Installers and maintenance technicians fit telephone and network plugs to flat cable, often on a ladder or in a cramped cabinet. They need one hand tool that cuts the cable, strips its jacket without harming the cores, and crimps 4-, 6- and 8-position modular plugs. Some 6-position plugs have their latch set to one side. One squeeze must press the contacts into the wires and set the plug's cable clamp. A half-finished crimp looks sound and fails later, so the tool must not let go early, yet the user must be able to free a jam by hand. It lives in a van, in a tool case, and sees damp but no rain.

| Need | Target or limit |
|---|---|
| Plug widths, 4P / 6P / 8P | 7.65 / 9.65 / 11.68 mm |
| Plug body height; contact pitch | 6.60 mm; 1.02 mm |
| Contact height after crimping (IEC 60603-7) | 6.02 ± 0.13 mm |
| Cable clamp, from the plug's nose | about 10 mm (4P, 6P), 15.5 mm (8P) |
| Clamp height after crimping | about 5 mm |
| Crimp force, 4P / 6P / 8P | 750 / 1,125 / 1,500 N |
| Hand force for an 8P crimp | at most 180 N |
| Hardest squeeze to withstand | 250 N |
| Across the middle of the grips | at most 115 mm open, at least 50 mm shut |
| Release | only in the last 0.1 mm of crimping travel |
| Jacket removed | 6 mm (4P, 6P), 12 mm (8P) |
| Cores to be spared | 0.9 to 1.0 mm |
| Bay in the tool case, tool open | 240 x 150 mm |
| Mass | at most 550 g |
| Life | 20,000 crimps |
| Works cost | at most €16 |
| Volume | 50,000 a year |

---

**What the plug asks of the tool**

The contact height governs the design: 0.13 mm either way, under 1,500 N. Every joint between the plug's floor and the crimping teeth adds play, so I want few of them. The hand may give 180 N, so the drive needs a ratio of at least 1,500 / 180 = 8.3, plus friction. A 250 N squeeze must not overdrive the plug.

**Three plugs, one stroke**

| Layout | Verdict |
|---|---|
| Swinging jaw, nests in a row along it | Loses. The outer nests' centres are 25.2 mm apart; with the far one 50 mm from the hinge, the near one gets half its stroke. |
| One nest with exchangeable dies | Loses. Dies get lost, and their seat adds play to the crimp height. |
| Straight slide over three fixed nests | Chosen. Every nest gets the same stroke. |

The nests are 7.8, 9.8 and 11.8 mm wide, with 2.3 mm walls between them. The row is centred in the head, which puts the 8P nest 1 mm off the middle.

The stroke is 3.5 mm. The clamp punches end 5.0 mm from the nest floor and start at 8.5 mm, which leaves 1.9 mm above a 6.60 mm plug for loading.

The price of the row is an off-centre load. A 6P crimp acts 12.1 mm from the middle, and the slide bears on the frame's legs at places about 17 mm apart: 1,125 x 12.1 / 17 = 800 N prying the legs. A 2 mm floor under the slide ties them together.

**Getting 1,500 N from one hand**

Toggle links would give more force at the end, but they add pin joints to the crimp height and the ratio isn't needed. Instead, each of two handles turns 12 degrees on its own pivot, and a round nose 16.5 mm inboard of the pivot pushes the slide directly.

With the hand 110 mm from the pivots and an arm of 16.8 mm at the end of the stroke, the ratio is 2 x 110 / 16.8 = 13. An 8P crimp takes 115 N, or about 140 N if friction costs a fifth.

- A 25 mm arm gives a ratio of 8.8 and 213 N with the same friction: too hard.
- A 10 mm arm needs 20 degrees a handle and opens the grips to about 130 mm: too wide.

Both noses sit in notches of the slide, which keeps the handles in step. The reaction returns through two front pins and two cover plates to the pivots. Shared evenly, that is 375 N a cover hole on 4 x 2 mm, or 47 MPa.

**Where the surplus squeeze goes**

If the slide stopped on the frame, the surplus of a 250 N squeeze would arrive multiplied by 13: (250 - 115) x 13 = 1,750 N more in the head. So each lever has a lug about 43.5 mm behind its pivot, and the two lugs meet. They take (250 x 110 - 750 x 16.8) / 43.5 = 340 N, and the crimp gets only what it needs. The walls between the nests remain as a backstop.

The lugs set a position, but the tool yields under load. The 8P teeth therefore stop 5.90 mm from their floor when unloaded, 0.12 mm low. The outer teeth stop at 5.80 mm, because the slide also cocks there.

**No early release**

A toothed rack on one lever slides 21.6 mm into a housing on the other. A pawl too long to stand upright among the teeth props the rack until the last tooth has passed. Near the end the rack moves 4.7 times as fast as the slide, so release 0.4 mm of rack early is under 0.1 mm of slide. Tolerances would use that up. The rack therefore turns on eccentric bushes with 0.5 mm of throw, set at assembly. A knurled knob turns the pawl clear after a jam.

**Cutting and stripping between the same handles**

Cable lies in a notch behind the pivots. The levers are 11.2 mm wide, with a 0.8 mm cutter on the rear face and strippers on the front, so cutter and stripping edges are 12.0 mm apart: the long strip length comes from the levers themselves. A small shelf at the notch's root stops the cable 6.0 mm behind the strippers for the short one. The strippers stop 1.15 mm apart, clear of 1.0 mm cores.

**Materials and processes at 50,000 a year**

The €16 aim settles the frame. It has sloping latch slots and inner corners of 0.25 mm radius; milling them would take a 0.5 mm cutter. Pressing and sintering forms them in one stroke. The same aim makes the levers folded sheet.

| Pieces | Material | Process and what it asks |
|---|---|---|
| Frame, slide, knob | sintered steel | press, sinter, finish where needed; one pressing direction, few levels |
| Covers | C45, 2 mm | blank and ream; the cutter's counter-edge hardened and ground |
| Levers | C45, 2 mm | blank, press to a channel, drill in line, mill nose and lug, harden, grind bores |
| Nose plate, guide tab, cord stop, ratchet housing | DC01 | blank, and bend all but the nose plate; housing case hardened |
| Contact punch | tool steel O1 | blank, saw teeth, harden, grind |
| Jacket punch, rack | C45 | blank, harden; punch joggled while soft |
| Blades | tool steel O1 | blank, harden, grind a straight bevel |
| Pawl | 42CrMo4 | metal injection moulding; even thickness |
| Head and blade pins | 16MnCr5 | cold head, case harden, grind |
| Pawl post; rack bushes | 23MnB4; C10C | cold head; bushes drilled off centre |
| Springs | music wire | coil |
| Grips | PP core, TPE skin | two-shot moulding with draft |

Blackened, oiled steel is the usual guard against damp; the blades stay bright, so they need oil too. Rusting is still to be tested. Screws, E-clips, washers, shims and grooved pins are bought.

**Order of assembly**

1. Push the front side pins through the rear cover; add the frame.
2. Screw both punches to the slide; lay it in with its two return springs.
3. Fit the upper lever with the handle spring, then the cord stop and centre pin, then the lower lever, the pivot pins and the nose plate's pins.
4. Close with front cover, nose plate, guide tab and clips.
5. Press in the blade pins; slide on and screw down the blades.
6. Assemble the ratchet and pin it to the upper lever. Turn the rack's bushes until the pawl frees with a 0.2 mm feeler between the lugs (0.1 / 43.5 x 16.8 = 0.04 mm of slide), then drive the lower pin.
7. Push on the grips and gauge a crimp in every nest.

**Check against the brief**

| Target | Verdict |
|---|---|
| Plug widths and height | Met: 0.12 to 0.15 mm side clearance, 0.1 to 0.15 mm in height |
| 6P latch set to one side | Provided for: a 5.8 mm slot, 0.8 mm off the middle; to be tried with such plugs |
| Contact pitch | Met: teeth at 1.02 mm |
| Contact height | To be tested: estimated 6.02 mm under load at the stop, and about 0.04 mm more where the pawl frees, against a limit of 6.15 mm |
| Clamp place and height | Met as drawn: 10.1 and 15.5 mm from the nose, 5.0 mm high; height under load to be tested |
| Crimp force, hand force | To be tested: about 140 N for 1,500 N |
| 250 N squeeze | To be tested; the lugs take the surplus |
| Grip span | Met: 101 mm open, 56 mm shut |
| Release | Met once set, at 0.04 mm; to be tested under load |
| Strip lengths | Met: 6.0 and 12.0 mm |
| Cores spared | Met as drawn: 1.15 mm gap; to be tested, as scatter and load may bring it to about 1.03 mm |
| Case bay | Met: about 210 x 130 mm |
| Mass | Met: 475 g |
| Life | Open: the frame's corner comes first (below), then the test |
| Works cost | Not costed; the sintered frame and folded levers serve it, but every piece must be priced before release |

These weak spots stay open:

- With every tolerance at its limit, the contact height would miss, so each tool is gauged in all nests. One that misses can't ship; its remedy, perhaps a matched contact punch, isn't settled.
- The frame's worst corner sees an estimated 270 to 350 MPa in an outer nest. As sintered, FC-0208 breaks at roughly 400 to 500 MPa and its fatigue limit is about 160 to 200 MPa; a swing of up to 175 MPa about an equal mean leaves no margin. The frame needs a thicker floor or a denser, hardened grade, and a fatigue sum. Then this is the first thing to cycle to 20,000.
- The cutter runs 0.1 mm from its counter-edge and can be pushed to 0.15 mm, so soft jackets may drag. If trials show it, the upper lever's blade pin must be pressed in deeper, so that its head holds the cutter closer.
- Each nest sets contacts and jacket clamp only. A plug with a separate conductor bar leaves that bar unset. Whether the buyer uses such plugs has yet to be asked.

design.py (build123d, millimetres) builds the pieces and their assembly, and ends with product, the parts list, where each made piece names the folder of its shop programs. Its other words: bodies: what moves as one, the first standing still; joins: how the copies of a body hold; joints: a tree, each at 0 in the pose drawn; stops: copies that meet at the end of a range; loops: pins that close a linkage; followers: pushed along until they touch; springs: their two ends; order: each copy with the way it comes from, and how far; show: about six seconds of the product at work; stands: false if it is held, hung or bolted down; set: formed after fitting; along: threaded on before the wire is fixed; yearly: how many are made in a year; spec: the ratings, loads, sizes and flows of such a product; tolerances: datums, sizes and fits that matter, by piece. Part 1 of 2:

FILE: design.py
"""Ratcheting crimper for 4P, 6P and 8P modular plugs, with a cutter and stripper for flat cable."""
from functools import cache
from math import asin, atan2, degrees, radians, sqrt, tan

from build123d import *


# Outlines are rows of (x, y, corner radius).
# Head: x from the centre pin toward the handles, z from the mid-plane to the front.
SHORT_STRIP, LONG_STRIP = 6, 12  # jacket taken off at the notch's root for 4P and 6P plugs, and further out for 8P
FRAME_T, COVER_T, NOSE_PLATE_T, EDGE_BREAK, PLAY = 13, 2, 2.5, 0.4, 0.1
PIN_D, CENTRE_D, PEG_D, PEG_L, PIN_PLAY, PIN_PRESS, PIN_END, END_PLAY = 4, 6, 3, 12, 0.03, 0.025, 2, 0.25
BLADE_M, TAB_M, PUNCH_M = 2, 2.5, 3  # metric threads
HEAD_RIM, HEAD_H = 1.3, 1.5  # pin heads
STACK, NOSE_STACK = FRAME_T + 2 * COVER_T, FRAME_T + NOSE_PLATE_T
FRAME_PIN_X, PIVOT_X, PIN_Y, NEST_X = -38, -20, 20.5, -57
SIDE_PINS = [(x, y) for x in (FRAME_PIN_X, PIVOT_X) for y in (PIN_Y, -PIN_Y)]
CLIPS = {PIN_D: (3.2, 7, 0.6), CENTRE_D: (4, 9, 0.7)}  # DIN 6799: groove, outside, thickness
CLIP_GAPS, CENTRE_GAP = (175, 180, 80, 230, 85, 0), 230  # the way each clip opens
NOTCH_X, NOTCH_Y, NOTCH_END, COVER_EDGE, COVER_Y = 7.7, 2, 22.5, -43.5, 24
COVER_SIDE = [(COVER_EDGE, COVER_Y, 2.5), (-38, 25, 10), (-3.5, 25, 1.5), (-2.5, 23, 1), (23, 23, 2), (27, 15.5, 25), (29.5, 6.5, 2),
              (NOTCH_END, NOTCH_Y, 3)]
WINDOW, WINDOW_W = ((14.9, 7.2), (18.5, 15.2)), 6.2
PIN_R = (PIN_D + PIN_PRESS) / 2
REAR_WINDOW = [(-8.1, PIN_R, 2), (-4, PIN_R, 5), (5, 3.6, 2.5), (-1.7, -10.2, 2.5), (-13.6, -7.7, 2.3)]  # from the open blade's screw
REAR_NOTCH_X, STOP_X, STOP_END, STOP_T, STOP_W, STOP_BEND, STOP_EYE_R = 5.2, 6.4, 9.8, 1, 3.6, 0.5, 4.8  # cord stop

# Frame: x from the nest floors. Nests and combs fit plugs to IEC 60603-7 and TIA-968.
PLUG_H, CRIMP_H, CLAMP_H, CONTACT_PITCH, LATCH_L = 6.6, 6.02, 5, 1.02, 5.9
NEST_Y, NEST_W, THROAT_W = {6: -12.1, 8: 1, 4: 13.1}, {6: 9.8, 8: 11.8, 4: 7.8}, {6: 9.8, 8: 9.8, 4: 5.4}
LATCH_STEPS = {6: [(2, 7.4, 0), (3.8, 5.8, -0.8)], 8: [(2, 6.4, 0), (3.8, 3.6, 0)], 4: [(2, 6.2, 0), (3.8, 3.6, 0)]}  # depth, width, offset
LEDGE_T, CATCH_DEPTH = 2, 3.5
LATCH_RAMP = [(-4, 0), (-1.6, 0), (-1.6, LEDGE_T), (-4, 12.5)]
LEDGE_GAPS = [(8, -17, -10.6), (4, -17, -8.4), (9, -3.4, 5.3), (6.5, 10, 16.2), (9, 10.4, 15.8)]  # length, from y, to y
LEG_END, SCREW_ROOM, HEEL_ROOM = 31, 6.5, 0.7  # the floor clears the comb screw's head and the slide's heel
FRAME_SIDE = [(-12.5, 13.5, 3), (-5, 21, 3), (19, 25, 10), (LEG_END, 25, 1.5)]
FRAME_PINS = [(x - NEST_X, y) for x, y in SIDE_PINS[:2]]
NOSE_PINS, TAB_SCREW = [(-8, 5.5), (-8, -5.5)], (9.7, -20.3)
FINGER_L, GUIDE_Y, NEST_R = 9, 15.8, 0.25
WAIST_Y, LUG_T = 9.3, 3.5  # two lugs seat the springs and end the slide's return
NOSE_PLATE = [(-12.5, -11.3, 3.5), (-5.5, -11.3, 4), (0, -5.5, 1.5), (0, -2.2, 0.8), (-2, -2.2, 0.8), (-4, -0.8, 1.3),
              (-4, 2.8, 1.3), (-2, 4.2, 0.8), (0, 4.2, 0.8), (0, 7.2, 1.5), (-5.5, 11.3, 4), (-12.5, 11.3, 3.5)]
TAB_T, TAB_W, TAB_BEND, TAB_HOLE = 1, 6, 0.5, 2.7
TAB_LINE = [(4.6, 0.5), (-4.6, 0.5), (-4.6, -2.5)]  # its flange hooks over the frame's side

# Lever: from its pivot, x along the grip.
CUTTER_T = 0.8
LEVER_T, LEVER_W, OPEN = 2, LONG_STRIP - CUTTER_T, 18
SWING = 12  # of each handle
LUG_SIDE = [(21.3, 2.7, 0.8), (22, 0, 0.6), (25, 0, 0.6), (25, 4, 0.8)]  # closing stop, as it lies in the head when shut
LUG = [(*tuple(Vector(x - PIVOT_X, y - PIN_Y).rotate(Axis.Z, SWING - OPEN))[:2], r) for x, y, r in LUG_SIDE]
BARB_X, BARB_Y, BARB_L, BARB_H, BARB_PLAY = 120, -18.8, 4, 1, 0.2  # locks the grip on
LEVER_SIDE = [(-3.9, 6.8, 4.4), (-5.3, -13, 0), (0.5, -13, 0), (23, -20.3, 10), *LUG, (56, -17, 5), (64, -19.4, 10),
              (BARB_X, BARB_Y, 0), (BARB_X, BARB_Y - BARB_H, 0), (BARB_X + BARB_L, BARB_Y, 0),
              (150, -18.5, 2), (150, 3, 0), (52, 3, 0), (50, -2, 1), (43, -0.4, 6), (18.5, -4.3, 10)]
BACK_LINE, BACK_R = [(154, -13.5), (70, -12.7), (-10, 16.3)], 115  # axis of the channel's round back
CAM, CAM_R, CAM_FLAT = Vector(3, -16.5), 5, 1.9  # the nose, from the pivot along the head's axes
BLADE_SCREW, ANCHOR = (34.3, -16.6), (35.4, -5.8)
RACK_PIN, HOUSING_PIN = (54, -13.5), (110, -15)
ECCENTRIC, ECCENTRIC_WAY = 0.5, 55  # throw of the rack's bushes, drawn at mid-setting
RACK_EYE = Vector(RACK_PIN) + Vector(ECCENTRIC, 0).rotate(Axis.Z, ECCENTRIC_WAY)
BLADE_L, BLADE_T, BLADE_BACK, BEVEL, KEY_X, KEY_OUT = 16, 0.5, 3.5, 20, 6.5, 0.7
BLADE_PIN_L = (STACK + PLAY + LEVER_W) / 2 + KEY_OUT
SHELF_Z = (STACK + LEVER_W + STOP_T) / 2 - SHORT_STRIP
STOP_LINE = [(0, STOP_T / 2), (STOP_X, STOP_T / 2), (STOP_X, SHELF_Z), (STOP_END, SHELF_Z)]
STRIP_GAP = 1.15  # with the lugs together; flat cord has cores of 0.9 to 1
CUTTER_SIDE = [(-8.5, BLADE_BACK, 0.6), (-8.5, -11.1, 0), (5.4, -11.1, 0), (5.4, BLADE_BACK, 2)]

# Slide and punches: x from the slide's front face. At full stroke the frame's fingers keep it from overdriving a plug.
STROKE = CAM.X - CAM.rotate(Axis.Z, -SWING).X
SLIDE_X, SLIDE_Y, SLIDE_Z = NEST_X + FINGER_L + STROKE, GUIDE_Y - PLAY / 4, FRAME_T / 2 - 1.5 * PLAY
PUSH_X = PIVOT_X + CAM.X - CAM_R - SLIDE_X
BAR_L, WING_X, WING_L, STEM_Y, HOOK_L, HOOK_Y = 4, 17, 2.5, 1.25, 3, 5.5
HEEL_X, HEEL_Y, HEEL_R, HEEL_DRAFT = WING_X + WING_L, 8, 1.5, 10  # full depth for the levers' noses
PUNCH_SCREW, PEG, PUNCH_HOLE = (8, NEST_Y[8]), (16, NEST_Y[8]), 3.2
RIB_L, RIB_W, RIB_T, PAD_H = FINGER_L - CLAMP_H, 4.2, 1.5, 1
GIVE = 0.12  # the pins' play and the tool's flex hold the combs back so far in a crimp
OUTER_GIVE = 0.1  # in an outer nest slide and punch also cock, so those combs are this much longer
COMB_L, TOOTH_L, SLIT_W = FINGER_L - CRIMP_H + GIVE, 1.5, 0.6
COMB_T, COMB_RIM, COMB_HOLE, SHANK_L, SEAT_W, SHANK_PLAY, SHOULDER_X, SHOULDER_Y = 3, 0.4, 3.4, 13, 10, 0.02, 6, 8.9
PUNCH_T, PUNCH_W, PUNCH_END, PUNCH_BEND = 1.5, 9.4, 19.5, 2.25
PUNCH_LINE = [(21, 0.75), (3.5, 0.75), (0.6, 3.65), (-5, 3.65)]
PUNCH_SIDE = [(-RIB_L, 0.9, 0.8), (0.8 - RIB_L, 2, 0.8), (-RIB_L, 3.1, 0.8), (1 - RIB_L, 4, 0.8),
              (4, 4, 0), (4.8, PUNCH_W / 2, 0), (PUNCH_END, PUNCH_W / 2, 0.8)]
COIL_D, COIL_WIRE, COIL_L, COIL_Y = 6, 0.7, WING_X - BAR_L - LUG_T, (GUIDE_Y + WAIST_Y) / 2  # slide springs
SPRING_WIRE, SPRING_R, SPRING_TURNS, SPRING_PITCH, SPRING_LEG = 1.1, 4, 3, 1.15, 32  # handle spring

# Grip: from its front inner corner. A hard core with a soft skin moulded over its back.
GRIP_AT = (55.5, -21.3)
GRIP_SIDE = [(3.5, -1, 0), (102, -1, 0), (106.7, 17, 8.3), (17.5, 17.3, 130), (-9.5, 25.8, 0)]
GRIP_T, GRIP_BACK_R, GRIP_EDGE_R, SKIN_T = 18.6, 8, 2.2, 1.4
COLLAR = [((-0.7, 1.2), (-12.4, 24.7), 9), ((0.5, 0.4), (-12.4, 26.1), 9.8), ((2, -0.1), (-11.7, 27.3), 10.2),  # inner end, outer end, half thickness
          ((4, -0.2), (-10, 27.6), 10.3), ((5.5, -0.2), (-7.8, 26.6), 10.1), ((6.5, 0.3), (-5, 23.6), 9.1)]
SKIN_EDGE = [(-20, 19, 0), (-1, 19, 8), (6, 5, 9), (99.5, 5, 9), (108, 17, 0), (108, 32, 0), (-20, 32, 0)]
GROOVES, GROOVE_Y, GROOVE_ARC, SEAM_R, SEAM_DEPTH = (49.5, 60, 73.5, 87), 16, 10, 1, 0.1
GROOVE_SIDE = [(3, 4, 0), (1.4, 4, 0), (0.9, 2, 2.5), (-0.5, 0, 2.3)]
CORE_SIDE = [(-14, 0, 0), (100.6, 0, 0), (104.4, 15, 6.9), (15.5, 15.7, 105), (-6, 23.5, 7.5), (-14, 23.7, 0)]
SOCKET = [(-20, 1.6, 0), (99.3, 2.85, 0), (102, 13.4, 5.6), (15.3, 14.2, BACK_R - LEVER_W / 2), (-6.1, 22, 6), (-20, 22.2, 0)]
SLOT_END, DRAFT, PINCH, PINCH_Y = 69, 0.55, 0.04, 4.4

# Ratchet: from the pawl's axis, x along the rack.
HOUSING_T, HOUSING_GAP, HOUSING_BEND, TAB_NECK = 1.2, 2.4, 0.6, 0.3
HOUSING_Z = HOUSING_GAP / 2 + HOUSING_T
HOUSING_FRONT, HOUSING_BACK, LIP_END, LIP_Y, WALL_Y, LUG_X, END_X, END_Y = -32.5, -12.2, -16.5, -2.5, -4, 15, 19, -2.8
HOUSING_EYE, EYE_D, SHIM_T = (7.7, 10.7), 3.1, 1
HOUSING_SIDE = [(HOUSING_FRONT, -13, 0), (END_X, -13, 0), (END_X, END_Y, 0.6), (LUG_X, END_Y, 0.6), (LUG_X, 8.5, 2), (8.5, 14.9, 3.4),
                (-3, 8, 1), (-5.5, 3.5, 0), (-5.5, WALL_Y, 0.6), (HOUSING_FRONT, WALL_Y, 0)]
HOUSING_TABS = [((-4.3, 5.7), 151, 3.4), ((LUG_X, 6.5), 0, 1.8)]  # root, heading and width of pawl guard and spring anchor
KNOB_D, KNOB_H, KNOB_Z, KNURLS, RIVET_D = 8.8, 3.5, HOUSING_Z + 0.15, 40, 3.5
POST_D, POST_SQUARE, POST_HEAD, POST_TAIL, SPIGOT_D = 3.5, 2.4, (6, 1.2), (2.2, 1.6), 6.6
PAWL_T, PAWL_HUB, PAWL_REACH, PAWL_TAIL, PAWL_TILT = 2.1, 2.8, 4.8, 4.7, 55
RACK_T, RACK_W, RACK_Y, RACK_TEETH, RACK_PITCH, RACK_DEPTH = 2, 7.5, -7.1, 5, 1.5, 0.7
RACK_L, RACK_NECK, RACK_TAPER, RACK_LAND = 70, 1.8, (37, 44), (45.5, 47.5)
RACK_BORE, RACK_END_R, RELEASE = 5.5, 4.3, 0.4  # RELEASE frees the pawl just before the lugs meet
BUSH_AF, BUSH_HOLE, BUSH_T = 7, 2.95, (LEVER_W - RACK_T) / 2 - LEVER_T - PLAY
TENSION_D, TENSION_WIRE = 2.1, 0.25  # pawl spring

FLIP = Rot(180, 0, 0)
UP, DOWN = (Align.CENTER, Align.CENTER, Align.MIN), (Align.CENTER, Align.CENTER, Align.MAX)
AHEAD, BEHIND = (Align.MAX, Align.CENTER), (Align.MIN, Align.CENTER)


def lever_at(turned=0):
    return Pos(PIVOT_X, PIN_Y) * Rot(0, 0, OPEN - turned)


def aim(to, beside=0):
    """Heading and length of the line from the origin that leaves a point so far to its left."""
    return degrees(atan2(to.Y, to.X) - asin(beside / to.length)), sqrt(to.length**2 - beside**2)


def strut(turned):
    span = (lever_at(turned) * Pos(HOUSING_PIN)).position - (FLIP * lever_at(turned) * Pos(RACK_EYE)).position
    return aim(span, HOUSING_EYE[1] - RACK_Y)


NOSE = CAM.rotate(Axis.Z, -OPEN)
BLADE_SEAT = Pos(BLADE_SCREW) * Rot(0, 0, SWING - OPEN)  # the edges close parallel
BLADE_PIN = tuple((BLADE_SEAT * Pos(-KEY_X, 0)).position)[:2]
STRIPPER_REACH = round((lever_at(SWING) * BLADE_SEAT).position.Y - STRIP_GAP / 2, 2)
(STRUT_ANGLE, STRUT_OPEN), (SHUT_ANGLE, STRUT_SHUT) = strut(0), strut(SWING)
LAST_TOOTH = STRUT_SHUT - HOUSING_EYE[0] + sqrt(PAWL_REACH**2 - (RACK_Y + RACK_W / 2) ** 2) + RELEASE
LEG_ANGLE, _ = aim((lever_at() * Pos(ANCHOR)).position, SPRING_R + (PEG_D + SPRING_WIRE) / 2)
SPRING_WRAP = 360 * SPRING_TURNS + 180 - 2 * LEG_ANGLE
TAIL_ANGLE, ANCHOR_REACH = aim(Vector(HOUSING_TABS[1][0]) + (HOUSING_BEND + TAB_NECK, 0))
TENSION_L = ANCHOR_REACH - PAWL_TAIL - 0.15


def outline(rows):
    with BuildSketch() as shape:
        with BuildLine():
            FilletPolyline([row[:2] for row in rows], radius=[row[2] for row in rows], close=True)
        make_face()
    return shape.sketch


def both_sides(rows):
    return rows + [(x, -y, r) for x, y, r in reversed(rows) if y]


def bent(line, thickness, radius):
    """Section of a strip that is bent along its middle line."""
    with BuildSketch() as strip:
        with BuildLine():
            FilletPolyline(line, radius=radius + thickness / 2)
        trace(line_width=thickness)
    return strip.sketch


def make_frame():
    """The plugs' noses stop on a web. It runs on under the slide as a floor and ties the legs, which a crimp in an outer nest pries apart."""
    lug_x = FINGER_L + STROKE + BAR_L
    with BuildSketch() as opening:
        with Locations((FINGER_L, 0)):
            Rectangle(30, 2 * GUIDE_Y, align=BEHIND)
        for ways, y in NEST_Y.items():
            with Locations((0, y)):
                Rectangle(PLUG_H + 0.15, NEST_W[ways], align=BEHIND)
                Rectangle(FINGER_L, THROAT_W[ways], align=BEHIND)
            for depth, width, shift in LATCH_STEPS[ways]:
                with Locations((0, y + shift)):
                    Rectangle(depth, width, align=AHEAD)
        with Locations((lug_x, GUIDE_Y), (lug_x, -GUIDE_Y)):
            Rectangle(LUG_T, 2 * (GUIDE_Y - WAIST_Y), align=BEHIND, mode=Mode.SUBTRACT)
        fillet([v for v in opening.vertices() if abs(v.X - FINGER_L) > PLAY or v.Y < PLAY - GUIDE_Y], NEST_R)
        fillet([v for v in opening.vertices() if abs(v.X - FINGER_L) < PLAY and v.Y > PLAY - GUIDE_Y], 0.8)  # the fingers' ends
    with BuildPart() as frame:
        extrude(outline(both_sides(FRAME_SIDE)), FRAME_T)
        chamfer(frame.edges().group_by(Axis.Z)[-1], EDGE_BREAK)
        extrude(opening.sketch, FRAME_T, mode=Mode.SUBTRACT)
        with BuildSketch():
            with Locations((LEG_END, 0)):
                Rectangle(LEG_END + 1, 2 * GUIDE_Y + 4, align=AHEAD)
            with Locations((FINGER_L + STROKE / 2 + PUNCH_SCREW[0], PUNCH_SCREW[1])):
                SlotCenterToCenter(STROKE, SCREW_ROOM, mode=Mode.SUBTRACT)
            with Locations((FINGER_L + HEEL_X - HEEL_ROOM, 0)):
                RectangleRounded(LEG_END, 2 * (HEEL_Y + HEEL_ROOM), HEEL_R + HEEL_ROOM, align=BEHIND, mode=Mode.SUBTRACT)
            for length, low, high in LEDGE_GAPS:
                with Locations((0, (low + high) / 2)):
                    RectangleRounded(2 * length, high - low, 0.8, mode=Mode.SUBTRACT)
        extrude(amount=LEDGE_T)
        with BuildSketch(Plane.XZ):  # the slots slope like the plugs' latches
            Polygon(LATCH_RAMP, align=None)
        extrude(amount=GUIDE_Y + 1, both=True)
        with BuildSketch():  # the latches' shoulders spring into these grooves and catch at their ends
            for ways, ((_, wide, _), (_, narrow, shift)) in LATCH_STEPS.items():
                with Locations((0, NEST_Y[ways])):
                    RectangleRounded(2 * CATCH_DEPTH, wide, NEST_R)
                with Locations((0, NEST_Y[ways] + shift)):
                    Rectangle(2 * CATCH_DEPTH, narrow, mode=Mode.SUBTRACT)
            split(bisect_by=Plane.YZ, keep=Keep.BOTTOM)
        extrude(amount=LEDGE_T + LATCH_L + 2 * PLAY, mode=Mode.SUBTRACT)
        with Locations(FRAME_PINS):
            Hole(PIN_D / 2)
        with Locations(NOSE_PINS):
            Hole((PIN_D + PLAY) / 2)
        with Locations(TAB_SCREW):
            Hole(TAB_M / 2)
    return frame.part


def cover(notch_x, window, slot=()):
    with BuildPart() as plate:
        with BuildSketch():
            add(outline(both_sides([*COVER_SIDE, (notch_x, NOTCH_Y, 1)]) + list(slot)))
            add([window, window.mirror(Plane.XZ)], mode=Mode.SUBTRACT)  # the blade screws travel in these
        extrude(amount=COVER_T)
        Hole(CENTRE_D / 2 + PLAY)
        with Locations(SIDE_PINS):
            Hole(PIN_D / 2)
    return plate.part


def make_front_cover():
    low, high = (NEST_Y[8] + side * (PUNCH_W / 2 + 0.4) for side in (-1, 1))
    end, (inner, outer) = SLIDE_X + PUNCH_END + 1, map(Vector, WINDOW)
    window = SlotCenterPoint((inner + outer) / 2, outer, WINDOW_W)
    with BuildPart() as plate:
        add(cover(NOTCH_X, window, [(COVER_EDGE, low, 2), (end, low, 1), (end, high, 1), (COVER_EDGE, high, 2)]))
        fillet(plate.faces().sort_by(Axis.Z)[-1].outer_wire().edges(), EDGE_BREAK)  # the blanking die's roll-over
    return plate.part


def make_rear_cover():
    """The blade pins meet the outer ends of its windows, which stops the opening."""
    return cover(REAR_NOTCH_X, lever_at() * BLADE_SEAT * outline(REAR_WINDOW))


def make_cord_stop():
    """It hangs on the centre pin and reaches into the notch's root, where its shelf gauges the short strip."""
    with BuildPart() as stop:
        with BuildSketch() as eye:
            Circle(STOP_EYE_R)
            Rectangle(STOP_X - STOP_BEND - STOP_T / 2, STOP_W, align=BEHIND)
            fillet(eye.vertices().filter_by_position(Axis.X, 1, STOP_EYE_R), 0.8)
        extrude(amount=STOP_T)
        extrude(Plane.XZ * bent(STOP_LINE, STOP_T, STOP_BEND), STOP_W / 2, both=True)
        Hole(CENTRE_D / 2 + PLAY)
    return stop.part


def make_nose_plate():
    """Lengthens the floor of the 8P nest."""
    with BuildPart() as plate:
        extrude(outline(NOSE_PLATE), NOSE_PLATE_T)
        with Locations(NOSE_PINS):
            Hole((PIN_D + PLAY) / 2)
    return plate.part


def make_guide_tab():
    """Keeps a 6P plug on its nest floor."""
    with BuildPart() as tab:
        extrude(Plane.YZ * bent(TAB_LINE, TAB_T, TAB_BEND), TAB_W / 2, both=True)
        Hole(TAB_HOLE / 2)
    return tab.part

def make_slide():
    """Both lever noses sit in its greased notches, which keeps the handles in step. Two stations a nest: contacts and jacket."""
    side, waist, hook = SLIDE_Y, WAIST_Y - 2 * PLAY, PUSH_X + 2 * CAM_R + 3 * PLAY
    rows = [(0, side, 0.5), (BAR_L, side, 0.5), (BAR_L, waist, 0.3), (WING_X, waist, 0.3), (WING_X, side, 0.5), (WING_X + WING_L, side, 0.5),
            (PUSH_X, 7, 2), (PUSH_X, STEM_Y, 0.4), (hook, STEM_Y, 0.4), (hook, HOOK_Y, 0.5), (hook + HOOK_L, HOOK_Y, 1.5)]
    with BuildPart() as slide:
        extrude(outline(both_sides(rows)), SLIDE_Z, both=True)
        with BuildSketch(Plane.XY.offset(SLIDE_Z)):  # jacket ribs for the short plugs
            with Locations((1, NEST_Y[4]), (1, NEST_Y[6])):
                RectangleRounded(RIB_L + 1, RIB_W, 0.5, align=AHEAD)
        extrude(amount=-RIB_T)
        with BuildSketch(Plane.XY.offset(SLIDE_Z)):  # pad under the jacket punch
            with Locations((PUNCH_END, NEST_Y[8])):
                RectangleRounded(PUNCH_END - BAR_L - 0.5, PUNCH_W, 0.8, align=AHEAD)
        extrude(amount=PAD_H)
        with BuildSketch(Plane.XY.offset(-SLIDE_Z)) as seat:  # its walls locate the contact punch
            Rectangle(SHOULDER_X, 2 * GUIDE_Y, align=BEHIND)
            with Locations((0, NEST_Y[8])):
                Rectangle(SHANK_L + 3 * PLAY, SEAT_W, align=BEHIND)
            fillet(seat.vertices().filter_by_position(Axis.Y, -WAIST_Y, WAIST_Y), 0.7)
        extrude(amount=LEDGE_T + COMB_T, mode=Mode.SUBTRACT)
        with BuildSketch(Plane.XY.offset(-SLIDE_Z)):  # all but the heel rides on the frame's floor
            Rectangle(2 * hook, 2 * PIN_Y)
            with Locations((HEEL_X, 0)):
                RectangleRounded(hook, 2 * HEEL_Y, HEEL_R, align=BEHIND, mode=Mode.SUBTRACT)
        extrude(amount=LEDGE_T, taper=HEEL_DRAFT, mode=Mode.SUBTRACT)
        with Locations(PUNCH_SCREW):
            Hole(PUNCH_M / 2)
        with Locations(PEG):
            Hole(PEG_D / 2)
    return slide.part


def slits(ways):
    return [NEST_Y[ways] + (k - ways / 2) * CONTACT_PITCH for k in range(ways + 1)]


def contact_punch_outline():
    back, combs = BAR_L - 2 * PLAY, []
    low, high = (NEST_Y[8] + side * (SEAT_W - SHANK_PLAY) / 2 for side in (-1, 1))
    for ways, y in NEST_Y.items():
        half, tip = (ways * CONTACT_PITCH - SLIT_W) / 2 + COMB_RIM, -COMB_L - OUTER_GIVE * (ways != 8)
        combs += [(2 * PLAY, y - half, 0.6), (tip, y - half, 0), (tip, y + half, 0), (2 * PLAY, y + half, 0.6)]
    heels = [[(back, end, 1.5), (back, y, 0.5), (SHOULDER_X, y, 0.5), (SHOULDER_X, shank, 0.5), (SHANK_L, shank, 1.5)]
             for end, y, shank in ((combs[-1][1], SHOULDER_Y, high), (combs[0][1], -SHOULDER_Y, low))]
    return outline(combs[1:-1] + heels[0] + heels[1][::-1])


def make_contact_punch():
    """Three combs, one tooth to a contact; two shoulders bear on the slide, and the shank fits its seat."""
    with BuildPart() as punch:
        with BuildSketch():
            add(contact_punch_outline())
            with Locations([(-COMB_L, y) for ways in NEST_Y for y in slits(ways)]):
                Rectangle(2 * TOOTH_L, SLIT_W, mode=Mode.SUBTRACT)
        extrude(amount=COMB_T)
        with Locations(PUNCH_SCREW):
            Hole(COMB_HOLE / 2)
    return punch.part


def make_jacket_punch():
    """Joggled up to reach the cable clamp of the long 8P plug."""
    with BuildPart() as punch:
        extrude(Plane.XZ * bent(PUNCH_LINE, PUNCH_T, PUNCH_BEND), PUNCH_W, both=True)
        extrude(outline(both_sides(PUNCH_SIDE)), 10, both=True, mode=Mode.INTERSECT)
        with Locations((PUNCH_SCREW[0], 0)):
            Hole(PUNCH_HOLE / 2)
        with Locations((PEG[0], 0)):
            Hole((PEG_D + PLAY) / 2)
    return punch.part


def channel(radius):
    """The lever's round back and flat flanks, solid."""
    with BuildPart() as form:
        with BuildLine() as back:
            FilletPolyline(BACK_LINE, radius=BACK_R)
        with BuildSketch(Plane(BACK_LINE[0], x_dir=(0, 0, 1), z_dir=Vector(BACK_LINE[1]) - BACK_LINE[0])):
            with BuildLine():
                ThreePointArc((radius, 0), (0, radius), (-radius, 0))
                Polyline((radius, 0), (radius, -45), (-radius, -45), (-radius, 0))
            make_face()
        sweep(path=back.wire())
    return form.part


def lever_outline():
    with BuildSketch() as side:
        with Locations(Pos(NOSE) * Rot(0, 0, 90 - OPEN + SWING / 2)):
            Circle(CAM_R)
            with Locations((-CAM_FLAT, 0)):
                Rectangle(CAM_R, 3 * CAM_R, align=AHEAD, mode=Mode.SUBTRACT)
        add(outline(LEVER_SIDE))
        fillet(side.vertices().sort_by_distance(NOSE)[:4], 1)
    return side.sketch


def make_lever():
    """The two levers' lugs meet beside the blades, and take all of the hand's force that the crimp doesn't need."""
    with BuildPart() as lever:
        add(channel(LEVER_W / 2))
        add(channel(LEVER_W / 2 - LEVER_T), mode=Mode.SUBTRACT)
        extrude(lever_outline(), LEVER_W, both=True, mode=Mode.INTERSECT)
        with Locations((0, 0), BLADE_PIN):
            Hole(PIN_D / 2)
        with Locations(ANCHOR, RACK_PIN, HOUSING_PIN):
            Hole(PEG_D / 2)
        with Locations(BLADE_SCREW):
            Hole(BLADE_M / 2)
    return lever.part


def blade(side, thickness, notches):
    """One screw clamps it, and a notch on the lever's pin keeps it from turning."""
    with BuildPart() as plate:
        with BuildSketch():
            add(outline(side))
            with PolarLocations(2 * KEY_X, notches, start_angle=180):
                SlotCenterToCenter(2 * KEY_X, PIN_D + PLAY, mode=Mode.SUBTRACT)
        extrude(amount=thickness)
        Hole((BLADE_M + PLAY) / 2)
        split(bisect_by=Plane(Pos(0, min(y for _, y, _ in side)) * Rot(BEVEL, 0, 0)), keep=Keep.BOTTOM)
    return plate.part


def make_stripper_blade():
    end = BLADE_L / 2
    return blade([(-end, BLADE_BACK, 0.6), (-end, -STRIPPER_REACH, 0), (end, -STRIPPER_REACH, 0), (end, BLADE_BACK, 0.6)], BLADE_T, notches=2)


def make_cutter_blade():
    """It shears 1.5 past the hardened edge of the rear cover's notch, and trims the cord for the long strip."""
    return blade(CUTTER_SIDE, CUTTER_T, notches=1)


def pad(side, thickness, radius):
    """A slab that is rounded along its back and round its tip."""
    with BuildPart() as body:
        extrude(outline(side), thickness / 2, both=True)
        fillet([e for e in body.edges().filter_by(Plane.XY) if e.center().Y > side[2][1]], radius)
    return body.part


def collar():
    """The slanted rim at the grip's mouth, which swells into the finger guard."""
    with BuildPart() as rim:
        for inner, outer, half in COLLAR:
            rung = Vector(outer) - inner
            top = rung.length
            with BuildSketch(Plane(inner, x_dir=rung, z_dir=rung.cross(Vector(0, 0, 1)))):
                with BuildLine():
                    Bezier((0, 0), (0.15, 0.85 * half), (0.2, half - 0.1), (0.8, half - 0.1), (8, half))
                    Bezier((8, half), (top - 5, half), (top - 4, half), (top - 0.15, 0.7 * half), (top, 0))
                    mirror(about=Plane.XZ)
                make_face()
        loft()
    return rim.part


@cache
def grip_form():
    """Core and skin together, solid."""
    with BuildPart() as groove:
        revolve(Plane.ZX * Pos(GROOVE_ARC, 0) * outline(both_sides(GROOVE_SIDE)), -Axis.X, 180)
    with BuildPart() as seam:  # the fine line on which the skin's mould shuts off
        with BuildLine(Plane.XY.offset(GRIP_T / 2 + SEAM_R - SEAM_DEPTH)) as path:
            FilletPolyline([(x - 0.5, y - 1) for x, y, _ in SKIN_EDGE[1:5]], radius=10)
        with BuildSketch(path.wire() ^ 0):
            Circle(SEAM_R)
        sweep(path=path.wire())
    with BuildPart() as grip:
        add(pad(GRIP_SIDE, GRIP_T, GRIP_BACK_R))
        split(bisect_by=Plane.XY)
        split(bisect_by=Plane.ZX.rotated((-1, 0, 0)))  # the inner edge, with draft
        fillet([e for e in grip.edges() if e.center().Y < 1 and e.center().X > 10 and e.center().Z > PLAY], GRIP_EDGE_R)
        add(seam.part, mode=Mode.SUBTRACT)
        mirror(about=Plane.XY)
        with Locations([(x, GROOVE_Y - GROOVE_ARC) for x in GROOVES]):
            add(groove.part, mode=Mode.SUBTRACT)
        add(collar())
    return grip.part


@cache
def skin_room():
    with BuildPart() as spine:
        add(pad(CORE_SIDE, GRIP_T - 2 * SKIN_T, GRIP_BACK_R - SKIN_T))
        split(bisect_by=Plane((SKIN_T, 0), z_dir=(2, 1, 0)))  # the skin wraps round the mouth
    with BuildPart() as room:
        extrude(outline(SKIN_EDGE), GRIP_T, both=True)
        add(spine.part, mode=Mode.SUBTRACT)
    return room.part


def grip_socket():
    """Room for the lever, open along the inner edge for the strut; two ledges pinch the cheeks."""
    mouth, slot = SOCKET[0][0], LEVER_W / 2 - LEVER_T
    with BuildPart() as socket:
        add(pad(SOCKET, LEVER_W + 0.4, 5.3).rotate(Axis((SOCKET[2][0], 0), (0, 1, 0)), DRAFT))
        split(bisect_by=Plane.XY)
        with Locations((0, 0, LEVER_W / 2 - PINCH)):
            Box(220, 2 * PINCH_Y, 2, align=UP, mode=Mode.SUBTRACT)
        with BuildSketch(Plane.XZ):
            Polygon((mouth, 0), (SLOT_END, 0), (SLOT_END, slot), (mouth, slot + (SLOT_END - mouth) * tan(radians(DRAFT))), align=None)
        extrude(amount=PINCH_Y, both=True)
        mirror(about=Plane.XY)
    return socket.part


def barb_window():
    start = BARB_X - GRIP_AT[0] - BARB_PLAY
    with BuildPart() as window:
        with Locations(((start + SLOT_END) / 2, PINCH_Y - 20)):
            Box(SLOT_END - start, 40, LEVER_W - 2 * PINCH)
    return window.part


def make_grip_core():
    with BuildPart() as core:
        add(grip_form())
        add([skin_room(), grip_socket(), barb_window()], mode=Mode.SUBTRACT)
    return core.part


def make_grip_skin():
    with BuildPart() as skin:
        add(grip_form())
        add(skin_room(), mode=Mode.INTERSECT)
        add(grip_socket(), mode=Mode.SUBTRACT)
    return skin.part


def make_housing():
    wall, back, out = HOUSING_Z - HOUSING_T / 2, HOUSING_BACK + HOUSING_T / 2, TAB_NECK + HOUSING_BEND + HOUSING_T / 2
    with BuildPart() as housing:
        extrude(Plane.YZ * bent([(20, wall), (back, wall), (back, -wall), (20, -wall)], HOUSING_T, HOUSING_BEND), 40, both=True)
        extrude(outline(HOUSING_SIDE), 5, both=True, mode=Mode.INTERSECT)
        with BuildSketch(Plane.YZ.offset(HOUSING_FRONT)):  # lip over the rack
            add(bent([(WALL_Y - 1, wall), (LIP_Y, wall), (LIP_Y, -HOUSING_Z)], HOUSING_T, HOUSING_BEND))
        extrude(amount=LIP_END - HOUSING_FRONT)
        for root, heading, width in HOUSING_TABS:
            with BuildSketch(Pos(root) * Rot(0, 0, heading) * Rot(90, 0, 0)):
                add(bent([(-1, -wall), (out, -wall), (out, HOUSING_Z)], HOUSING_T, HOUSING_BEND))
            extrude(amount=width / 2, both=True)
        with Locations(HOUSING_EYE):
            Hole(EYE_D / 2)
        Hole(POST_D / 2)
        Cylinder(SPIGOT_D / 2, HOUSING_Z, align=UP, mode=Mode.SUBTRACT)
    return housing.part


def make_rack():
    """Low before and behind its teeth, where the pawl swings upright; a land runs under the housing's lip."""
    top, teeth = RACK_W / 2, []
    drop = top - RACK_NECK
    for k in range(RACK_TEETH):
        x = LAST_TOOTH + k * RACK_PITCH
        teeth += [(x, top + 0.05, 0.15), (x + RACK_PITCH / 2, top - RACK_DEPTH, 0.15)]
    shank = [(0, top, 0), (RACK_TAPER[0], top, 2), (RACK_TAPER[1], RACK_NECK, 1), (RACK_LAND[0], top, 0.5), (RACK_LAND[1], top, 0.5),
             (RACK_LAND[1] + drop, RACK_NECK, 0.5), (LAST_TOOTH - drop, RACK_NECK, 0.5)]
    tail = [(x + drop, RACK_NECK, 0.5), (RACK_L, RACK_NECK, 1.3), (RACK_L, -top, 1.3), (0, -top, 0)]
    with BuildPart() as rack:
        with BuildSketch() as side:
            add(outline(shank + teeth[:-1] + tail))
            Circle(RACK_END_R)
            fillet(side.vertices().filter_by_position(Axis.X, 1, RACK_END_R), 3)
        extrude(amount=RACK_T)
        Hole(RACK_BORE / 2)
    return rack.part


def make_rack_bush():
    """A pair centres the rack in its lever. The fitter turns them on a slip pin until the pawl frees
    with a 0.2 feeler between the lugs; the grooved pin, tight in their undersize holes, then locks them."""
    with BuildPart() as bush:
        with BuildSketch():
            RegularPolygon(BUSH_AF / 2, 6, major_radius=False)
        extrude(amount=BUSH_T)
        Cylinder((RACK_BORE - PLAY) / 2, (RACK_T + PLAY) / 2, align=DOWN)
        with Locations((-ECCENTRIC, 0)):
            Hole(BUSH_HOLE / 2)
    return bush.part


def make_pawl():
    """Too long to swing upright among the teeth, so it props the rack until the stroke is complete."""
    with BuildPart() as pawl:
        with BuildSketch() as side:
            Circle(PAWL_HUB)
            add(outline([(-1.2, -2, 0), (0, -PAWL_REACH - 0.4, 0.2), (1.2, -2, 0)]))
            fillet(side.vertices().filter_by_position(Axis.Y, -PAWL_HUB, -2), 0.5)
        extrude(amount=PAWL_T / 2, both=True)
        with BuildSketch(Rot(0, 0, TAIL_ANGLE) * Pos(PAWL_TAIL, 0)):  # eye for the spring's hook
            SlotOverall(PAWL_TAIL, 2.2, align=AHEAD)
            with Locations((-1.1, 0)):
                Circle(0.5, mode=Mode.SUBTRACT)
        extrude(amount=0.6, both=True)
        Box(POST_SQUARE, POST_SQUARE, PAWL_T, mode=Mode.SUBTRACT)
    return pawl.part


def make_knob():
    """Turns the pawl clear; its spigot runs in the housing's front wall."""
    with BuildPart() as knob:
        with BuildSketch():
            Polygon([Vector(KNOB_D / 2 - 0.2 * (k % 2), 0).rotate(Axis.Z, k * 180 / KNURLS) for k in range(2 * KNURLS)], align=None)
        extrude(amount=KNOB_H - 1)
        with Locations((0, 0, KNOB_H)):
            Cone(KNOB_D / 2 - 0.4, KNOB_D / 2 - 1, 1, align=DOWN)
        Cylinder((SPIGOT_D - 0.15) / 2, KNOB_Z - PAWL_T / 2, align=DOWN)
        Box(POST_SQUARE, POST_SQUARE, 3 * KNOB_H, mode=Mode.SUBTRACT)
    return knob.part


def make_pawl_post(riveted=True):
    square = POST_SQUARE - PLAY
    with BuildPart() as post:
        with Locations((0, 0, -KNOB_Z)):
            Cylinder(POST_HEAD[0] / 2, POST_HEAD[1], align=DOWN)
            chamfer(post.edges().sort_by(Axis.Z)[0], 0.3)
            Cylinder((POST_D - PLAY) / 2, KNOB_Z - PAWL_T / 2, align=UP)
            Box(square, square, 2 * KNOB_Z + KNOB_H, align=UP)
        with Locations((0, 0, KNOB_Z + KNOB_H)):
            if riveted:
                Cylinder(RIVET_D / 2, 0.7, align=UP)
                fillet(post.edges().sort_by(Axis.Z)[-1], 0.6)
            else:
                Cylinder(POST_TAIL[0] / 2, POST_TAIL[1], align=UP)
    return post.part


def stud(d, length, fit):
    with BuildPart() as part:
        Cylinder((d + fit) / 2, length, align=UP)
        Cylinder(d / 2 + HEAD_RIM, HEAD_H, align=DOWN)
        chamfer(part.edges().sort_by(Axis.Z)[-1], 0.3)
        fillet(part.edges().sort_by(Axis.Z)[0], 0.5)
    return part.part


def pin(d, grip):
    groove, _, clip_t = CLIPS[d]
    with BuildPart() as part:
        add(stud(d, grip + PIN_END, -PIN_PLAY))
        with BuildSketch(Plane.XY.offset(grip)):
            Circle(d)
            Circle(groove / 2, mode=Mode.SUBTRACT)
        extrude(amount=clip_t + END_PLAY, mode=Mode.SUBTRACT)
    return part.part


def make_blade_pin():
    """Keys the blades. It is pressed in until its head rides on the rear cover, which holds the cutter to its counter-edge."""
    return stud(PIN_D, BLADE_PIN_L, PIN_PRESS)


def make_side_pin():
    return pin(PIN_D, STACK)


def make_centre_pin():
    return pin(CENTRE_D, STACK + STOP_T)


def make_nose_pin():
    return pin(PIN_D, NOSE_STACK)


def spring_path():
    height = SPRING_PITCH * SPRING_WRAP / 360
    with BuildLine() as wire:
        coil = Helix(SPRING_PITCH, height, SPRING_R, center=(0, 0, -height / 2))
        Line(coil @ 0 - (0, SPRING_LEG), coil @ 0)
        PolarLine(coil @ 1, SPRING_LEG, SPRING_WRAP + 90)
    return wire.wire().rotate(Axis.Z, LEG_ANGLE + 90)


def make_handle_spring():
    with BuildPart() as spring:
        with BuildSketch(spring_path() ^ 0):
            Circle(SPRING_WIRE / 2)
        sweep(path=spring_path())
    return spring.part


def ring(outside, bore, length):
    with BuildPart() as part:
        Cylinder(outside / 2, length, align=UP)
        Hole(bore / 2)
    return part.part


def make_slide_spring():
    return ring(COIL_D, COIL_D - 2 * COIL_WIRE, COIL_L)  # a compression coil


def make_pawl_spring():
    return ring(TENSION_D, TENSION_D - 2 * TENSION_WIRE, TENSION_L)  # a tension coil with two hooks


def make_washer():
    return ring(9, 4.3, 0.8)  # ISO 7089 M4


def make_shim():
    return ring(6, EYE_D, SHIM_T)  # DIN 988


def make_clip(shaft):
    groove, outside, thickness = CLIPS[shaft]
    with BuildPart() as clip:
        with BuildSketch():
            Circle(outside / 2)
            Circle(shaft / 2 + 0.3, mode=Mode.SUBTRACT)
            with PolarLocations(0, 3, start_angle=60):
                Rectangle(shaft / 2 + 0.5, 0.55 * groove, align=BEHIND)
            Circle(groove / 2, mode=Mode.SUBTRACT)
            add(outline(both_sides([(0, 0.42 * groove, 0), (outside, 0.6 * groove, 0)])), mode=Mode.SUBTRACT)
        extrude(amount=thickness)
    return clip.part

def make_pan_screw(d, length):
    head_d, head_h = {2: (4, 1.6), 2.5: (5, 2.1), 3: (5.6, 2.4)}[d]  # ISO 7045
    with BuildPart() as screw:
        Cylinder(head_d / 2, head_h, align=UP)
        fillet(screw.edges().sort_by(Axis.Z)[-1], 0.55 * head_h)
        Cylinder(d / 2, length, align=DOWN)
        wing = outline(both_sides([(head_h, 0.55 * d, 0), (0.3 * head_h, 0.15 * d, 0)]))
        for plane in (Plane.ZX, Plane.ZY):
            extrude(plane * wing, 0.12 * d, both=True, mode=Mode.SUBTRACT)
    return screw.part


def make_comb_screw():
    head_d, head_h = 5.7, 1.65  # ISO 7380
    with BuildPart() as screw:
        Cylinder(head_d / 2, head_h, align=UP)
        fillet(screw.edges().sort_by(Axis.Z)[-1], 1.4)
        Cylinder(PUNCH_M / 2, 6, align=DOWN)
        with BuildSketch(Plane.XY.offset(head_h)):
            RegularPolygon(1, 6, major_radius=False)
        extrude(amount=-1, mode=Mode.SUBTRACT)
    return screw.part


def make_grooved_pin():
    with BuildPart() as part:  # ISO 8740 and 8745, as fitted: plain, slightly oversize and alike at both ends
        Cylinder(1.01 * PEG_D / 2, PEG_L)
        chamfer(part.edges().filter_by(GeomType.CIRCLE), 0.3)
    return part.part


def point(place, *shift):
    return list((place * Pos(*shift)).position)


def way(heading):
    return list(Vector(1, 0).rotate(Axis.Z, heading))


def put(source, travel, *copies):
    return {"put": copies, "from": source, "travel": travel}


def bores(size, z, *centres):
    return [{"at": [*at, z], "size": size, "position": 0.05} for at in centres]


def flats(band, *points):
    return [{"at": at, "place": band} for at in points]


FACE, CHEEK, PUNCH_Z = FRAME_T / 2, LEVER_W / 2, SLIDE_Z + PAD_H
HEAD = Pos(Z=STACK / 2 + STOP_T + HEAD_H)
NESTS, RAM = HEAD * Pos(NEST_X, 0), HEAD * Pos(SLIDE_X, 0)
HANDLES = UPPER, LOWER = HEAD * lever_at(), HEAD * FLIP * lever_at()
SEATS = [at * BLADE_SEAT * Rot(0, over, 0) for at, over in zip(HANDLES, (0, 180))]
SIDES = Pos(), FLIP
RACK = Pos((LOWER * Pos(RACK_EYE)).position) * Rot(0, 0, STRUT_ANGLE)
RATCHET = RACK * Pos(STRUT_OPEN - HOUSING_EYE[0], -RACK_Y)
TENSION = RATCHET * Rot(0, 0, TAIL_ANGLE) * Pos(PAWL_TAIL, 0) * Rot(0, 90, 0)
COILS = [RAM * Pos(BAR_L + LUG_T, y) * Rot(0, 90, 0) for y in (COIL_Y, -COIL_Y)]
CLIP_SEATS = [HEAD * Pos(*at, STACK / 2) for at in SIDE_PINS] + [NESTS * Pos(*at, FACE + NOSE_PLATE_T) for at in NOSE_PINS]

if __name__ == "__main__":
    lever, core, skin, stripper = make_lever(), make_grip_core(), make_grip_skin(), make_stripper_blade()
    side_pin, nose_pin, clip, grooved_pin = make_side_pin(), make_nose_pin(), make_clip(PIN_D), make_grooved_pin()
    coil, washer, blade_screw, blade_pin = make_slide_spring(), make_washer(), make_pan_screw(BLADE_M, 3), make_blade_pin()
    bush, shim = make_rack_bush(), make_shim()
    assembly = Compound(children=[
        NESTS * Pos(Z=-FACE) * make_frame(),  # Frame-1
        HEAD * Pos(Z=FACE) * make_front_cover(),  # Front cover-1
        HEAD * Pos(Z=-STACK / 2) * make_rear_cover(),  # Rear cover-1
        NESTS * Pos(Z=FACE) * make_nose_plate(),  # Nose plate-1
        NESTS * Pos(*TAB_SCREW, FACE) * make_guide_tab(),  # Guide tab-1
        NESTS * Pos(*TAB_SCREW, FACE + TAB_T) * Rot(0, 0, 35) * make_pan_screw(TAB_M, 5),  # Tab screw-1
        *[HEAD * Pos(*at, -STACK / 2) * side_pin for at in SIDE_PINS],  # Side pin
        *[NESTS * Pos(*at, -FACE) * nose_pin for at in NOSE_PINS],  # Nose pin
        HEAD * Pos(Z=-STACK / 2 - STOP_T) * make_cord_stop(),  # Cord stop-1
        HEAD * Pos(Z=-STACK / 2 - STOP_T) * make_centre_pin(),  # Centre pin-1
        *[at * Rot(0, 0, gap) * clip for at, gap in zip(CLIP_SEATS, CLIP_GAPS)],  # Clip
        HEAD * Pos(Z=STACK / 2) * Rot(0, 0, CENTRE_GAP) * make_clip(CENTRE_D),  # Centre clip-1
        RAM * make_slide(),  # Slide-1
        RAM * Pos(Z=LEDGE_T - SLIDE_Z) * make_contact_punch(),  # Contact punch-1
        RAM * Pos(0, NEST_Y[8], PUNCH_Z) * make_jacket_punch(),  # Jacket punch-1
        RAM * Pos(*PUNCH_SCREW, PUNCH_Z + PUNCH_T) * make_pan_screw(PUNCH_M, 5),  # Punch screw-1
        RAM * Pos(*PUNCH_SCREW, LEDGE_T - SLIDE_Z) * FLIP * make_comb_screw(),  # Comb screw-1
        RAM * Pos(*PEG, PUNCH_Z + PUNCH_T + 0.3 - PEG_L / 2) * grooved_pin,  # Peg-1
        *[at * coil for at in COILS],  # Slide spring
        HEAD * make_handle_spring(),  # Handle spring-1
        *[at * lever for at in HANDLES],  # Lever
        *[at * Pos(GRIP_AT) * core for at in HANDLES],  # Grip core
        *[at * Pos(GRIP_AT) * skin for at in HANDLES],  # Grip skin
        *[at * side * Pos(Z=CHEEK + PLAY / 2) * washer for at in HANDLES for side in SIDES],  # Pivot washer
        *[at * Pos(ANCHOR) * grooved_pin for at in HANDLES],  # Anchor pin
        *[at * Pos(eye) * grooved_pin for at, eye in zip(HANDLES, (HOUSING_PIN, RACK_PIN))],  # Strut pin
        *[Pos(point(at, BLADE_PIN)) * Pos(Z=CHEEK + KEY_OUT - BLADE_PIN_L) * blade_pin for at in HANDLES],  # Blade pin
        *[at * Pos(Z=CHEEK) * stripper for at in SEATS],  # Stripper blade
        SEATS[0] * Pos(Z=-CHEEK - CUTTER_T) * make_cutter_blade(),  # Cutter blade-1
        *[at * Pos(Z=CHEEK + BLADE_T) * blade_screw for at in SEATS],  # Blade screw
        SEATS[0] * FLIP * Pos(Z=CHEEK + CUTTER_T) * blade_screw,  # Blade screw-3
        RACK * Pos(Z=-RACK_T / 2) * make_rack(),  # Rack-1
        *[LOWER * Pos(RACK_EYE) * Rot(0, 0, ECCENTRIC_WAY) * side * Pos(Z=(RACK_T + PLAY) / 2) * bush for side in SIDES],  # Rack bush
        RATCHET * make_housing(),  # Ratchet housing-1
        *[UPPER * Pos(HOUSING_PIN) * side * Pos(Z=HOUSING_Z + PLAY) * shim for side in SIDES],  # Housing shim
        RATCHET * make_pawl(),  # Pawl-1
        RATCHET * make_pawl_post(),  # Pawl post-1
        RATCHET * Pos(Z=KNOB_Z) * make_knob(),  # Release knob-1
        TENSION * make_pawl_spring(),  # Pawl spring-1
    ])

FRONT, BACK, BLACK = [0, 0, 1], [0, 0, -1], "blackened steel"
HANDLE_PIECES = ("Lever", "Grip core", "Grip skin", "Anchor pin", "Strut pin", "Blade pin", "Stripper blade", "Blade screw")
product = {
    "name": "Ratcheting modular plug crimper",
    "yearly": 50000,
    "stands": False,
    "pieces": {  # the sintered steel is FC-0208 and the spring steel music wire
        "Frame": {"folder": "frame", "material": "sintered steel", "finish": BLACK},
        "Front cover": {"folder": "front_cover", "material": "steel C45", "finish": BLACK},
        "Rear cover": {"folder": "rear_cover", "material": "steel C45", "finish": BLACK},
        "Nose plate": {"folder": "nose_plate", "material": "steel DC01", "finish": BLACK},
        "Guide tab": {"folder": "guide_tab", "material": "steel DC01", "finish": BLACK},
        "Cord stop": {"folder": "cord_stop", "material": "steel DC01", "finish": BLACK},
        "Slide": {"folder": "slide", "material": "sintered steel", "finish": BLACK},
        "Contact punch": {"folder": "contact_punch", "material": "tool steel O1", "finish": BLACK},
        "Jacket punch": {"folder": "jacket_punch", "material": "steel C45", "finish": BLACK},
        "Lever": {"folder": "lever", "material": "steel C45", "finish": BLACK},
        "Grip core": {"folder": "grip_core", "material": "PP", "finish": "#f9683a plastic"},
        "Grip skin": {"folder": "grip_skin", "material": "TPE", "finish": "#2f5d75 plastic"},
        "Stripper blade": {"folder": "stripper_blade", "material": "tool steel O1", "finish": "steel"},
        "Cutter blade": {"folder": "cutter_blade", "material": "tool steel O1", "finish": "steel"},
        "Side pin": {"folder": "side_pin", "material": "case-hardening steel 16MnCr5", "finish": BLACK},
        "Nose pin": {"folder": "nose_pin", "material": "case-hardening steel 16MnCr5", "finish": BLACK},
        "Centre pin": {"folder": "centre_pin", "material": "case-hardening steel 16MnCr5", "finish": BLACK},
        "Blade pin": {"folder": "blade_pin", "material": "case-hardening steel 16MnCr5", "finish": BLACK},
        "Rack bush": {"folder": "rack_bush", "material": "cold-heading steel C10C", "finish": BLACK},
        "Rack": {"folder": "rack", "material": "steel C45", "finish": BLACK},
        "Ratchet housing": {"folder": "housing", "material": "steel DC01", "finish": BLACK},
        "Pawl": {"folder": "pawl", "material": "alloy steel 42CrMo4", "finish": BLACK},
        "Pawl post": {"folder": "pawl_post", "material": "bolt steel 23MnB4", "finish": BLACK, "set": True},
        "Release knob": {"folder": "knob", "material": "sintered steel", "finish": BLACK},
        "Handle spring": {"folder": "handle_spring", "material": "spring steel", "finish": BLACK},
        "Slide spring": {"folder": "slide_spring", "material": "spring steel", "finish": BLACK},
        "Pawl spring": {"folder": "pawl_spring", "material": "spring steel", "finish": BLACK},
        "Clip": {"bought": "DIN6799 3.2", "finish": BLACK},
        "Centre clip": {"bought": "DIN6799 4", "finish": BLACK},
        "Pivot washer": {"bought": "ISO7089 M4"},
        "Tab screw": {"bought": "ISO7045 M2.5x5"},
        "Blade screw": {"bought": "ISO7045 M2x3"},
        "Punch screw": {"bought": "ISO7045 M3x5", "finish": BLACK},
        "Comb screw": {"bought": "ISO7380 M3x6"},
        "Housing shim": {"bought": "shim ring DIN 988 3 x 6 x 1", "material": "steel", "finish": "steel"},
        "Peg": {"bought": "half-length grooved pin ISO 8745 3 x 12", "material": "steel", "finish": BLACK},  # its plain half stands out
        **{name: {"bought": "grooved pin ISO 8740 3 x 12", "material": "steel", "finish": BLACK} for name in ("Anchor pin", "Strut pin")},
    },
    "bodies": {
        "head": ["Frame-1"],
        "upper": [f"{piece}-1" for piece in HANDLE_PIECES] + ["Cutter blade-1", "Blade screw-3", "Housing shim-1", "Housing shim-2"],
        "lower": [f"{piece}-2" for piece in HANDLE_PIECES] + ["Rack bush-1", "Rack bush-2"],
        "slide": ["Slide-1", "Contact punch-1", "Jacket punch-1", "Punch screw-1", "Comb screw-1", "Peg-1"],
        "housing": ["Ratchet housing-1", "Pawl spring-1"],
        "rack": ["Rack-1"],
        "pawl": ["Pawl-1", "Pawl post-1", "Release knob-1"],
    },
    "joins": [  # all six screws also take thread lock
        ["Peg-1", "Slide-1", "press"],
        ["Pawl post-1", "Release knob-1", "stake"],  # the post's square keys knob and pawl
        *[[f"{piece}-{k}", f"Lever-{k}", "press"] for piece in ("Anchor pin", "Strut pin", "Blade pin") for k in (1, 2)],
        *[[f"Rack bush-{k}", "Strut pin-2", "press"] for k in (1, 2)],
        *[[f"Grip core-{k}", f"Lever-{k}", "snap"] for k in (1, 2)],  # two barbs; the ledges also pinch lightly
        *[[f"Grip skin-{k}", f"Grip core-{k}", "overmould"] for k in (1, 2)],
    ],
    "joints": [
        {"name": "squeeze", "type": "hinge", "on": "head", "moves": "upper", "at": point(UPPER), "axis": BACK, "range": [0, SWING]},
        {"name": "lower handle", "type": "hinge", "on": "head", "moves": "lower", "at": point(LOWER), "axis": FRONT, "range": [0, SWING]},
        {"name": "crimp", "type": "slide", "on": "head", "moves": "slide", "at": point(RAM), "axis": [-1, 0, 0], "range": [0, STROKE]},
        {"name": "strut", "type": "hinge", "on": "upper", "moves": "housing", "at": point(UPPER, HOUSING_PIN), "axis": BACK,
         "range": [0, STRUT_ANGLE - SHUT_ANGLE - SWING]},
        {"name": "rack", "type": "slide", "on": "housing", "moves": "rack", "at": point(RATCHET, LIP_END, RACK_Y), "axis": way(STRUT_ANGLE),
         "range": [0, STRUT_OPEN - STRUT_SHUT]},
        {"name": "pawl", "type": "hinge", "on": "housing", "moves": "pawl", "at": point(RATCHET), "axis": FRONT, "range": [-PAWL_TILT, PAWL_TILT]},
    ],
    "loops": [  # each round nose acts as a pin in the slide's notch, where it has 0.3 of play
        {"between": ["slide", "upper"], "type": "slot", "at": point(UPPER, NOSE), "axis": FRONT, "along": [0, 1, 0]},
        {"between": ["slide", "lower"], "type": "slot", "at": point(LOWER, NOSE), "axis": FRONT, "along": [0, 1, 0]},
        {"between": ["rack", "lower"], "at": point(RACK), "axis": FRONT},
    ],
    "stops": [{"joint": "squeeze", "at": 0, "between": ["Blade pin-1", "Rear cover-1"]},
              {"joint": "lower handle", "at": 0, "between": ["Blade pin-2", "Rear cover-1"]},
              {"joint": "squeeze", "at": SWING, "between": ["Lever-1", "Lever-2"]}],
    "followers": [{"joint": "pawl", "between": ["Pawl-1", "Rack-1"], "toward": -1}],
    "springs": [
        *[{"copy": f"Slide spring-{k}", "from": ["head", point(at)], "to": ["slide", point(at, 0, 0, COIL_L)]} for k, at in enumerate(COILS, 1)],
        # Its legs slide on the anchor pins, 2 to 9 short of their tips
        {"copy": "Handle spring-1", "from": ["upper", point(HEAD, spring_path() @ 0)], "to": ["lower", point(HEAD, spring_path() @ 1)]},
        {"copy": "Pawl spring-1", "from": ["pawl", point(TENSION)], "to": ["housing", point(TENSION, 0, 0, TENSION_L)]},
    ],
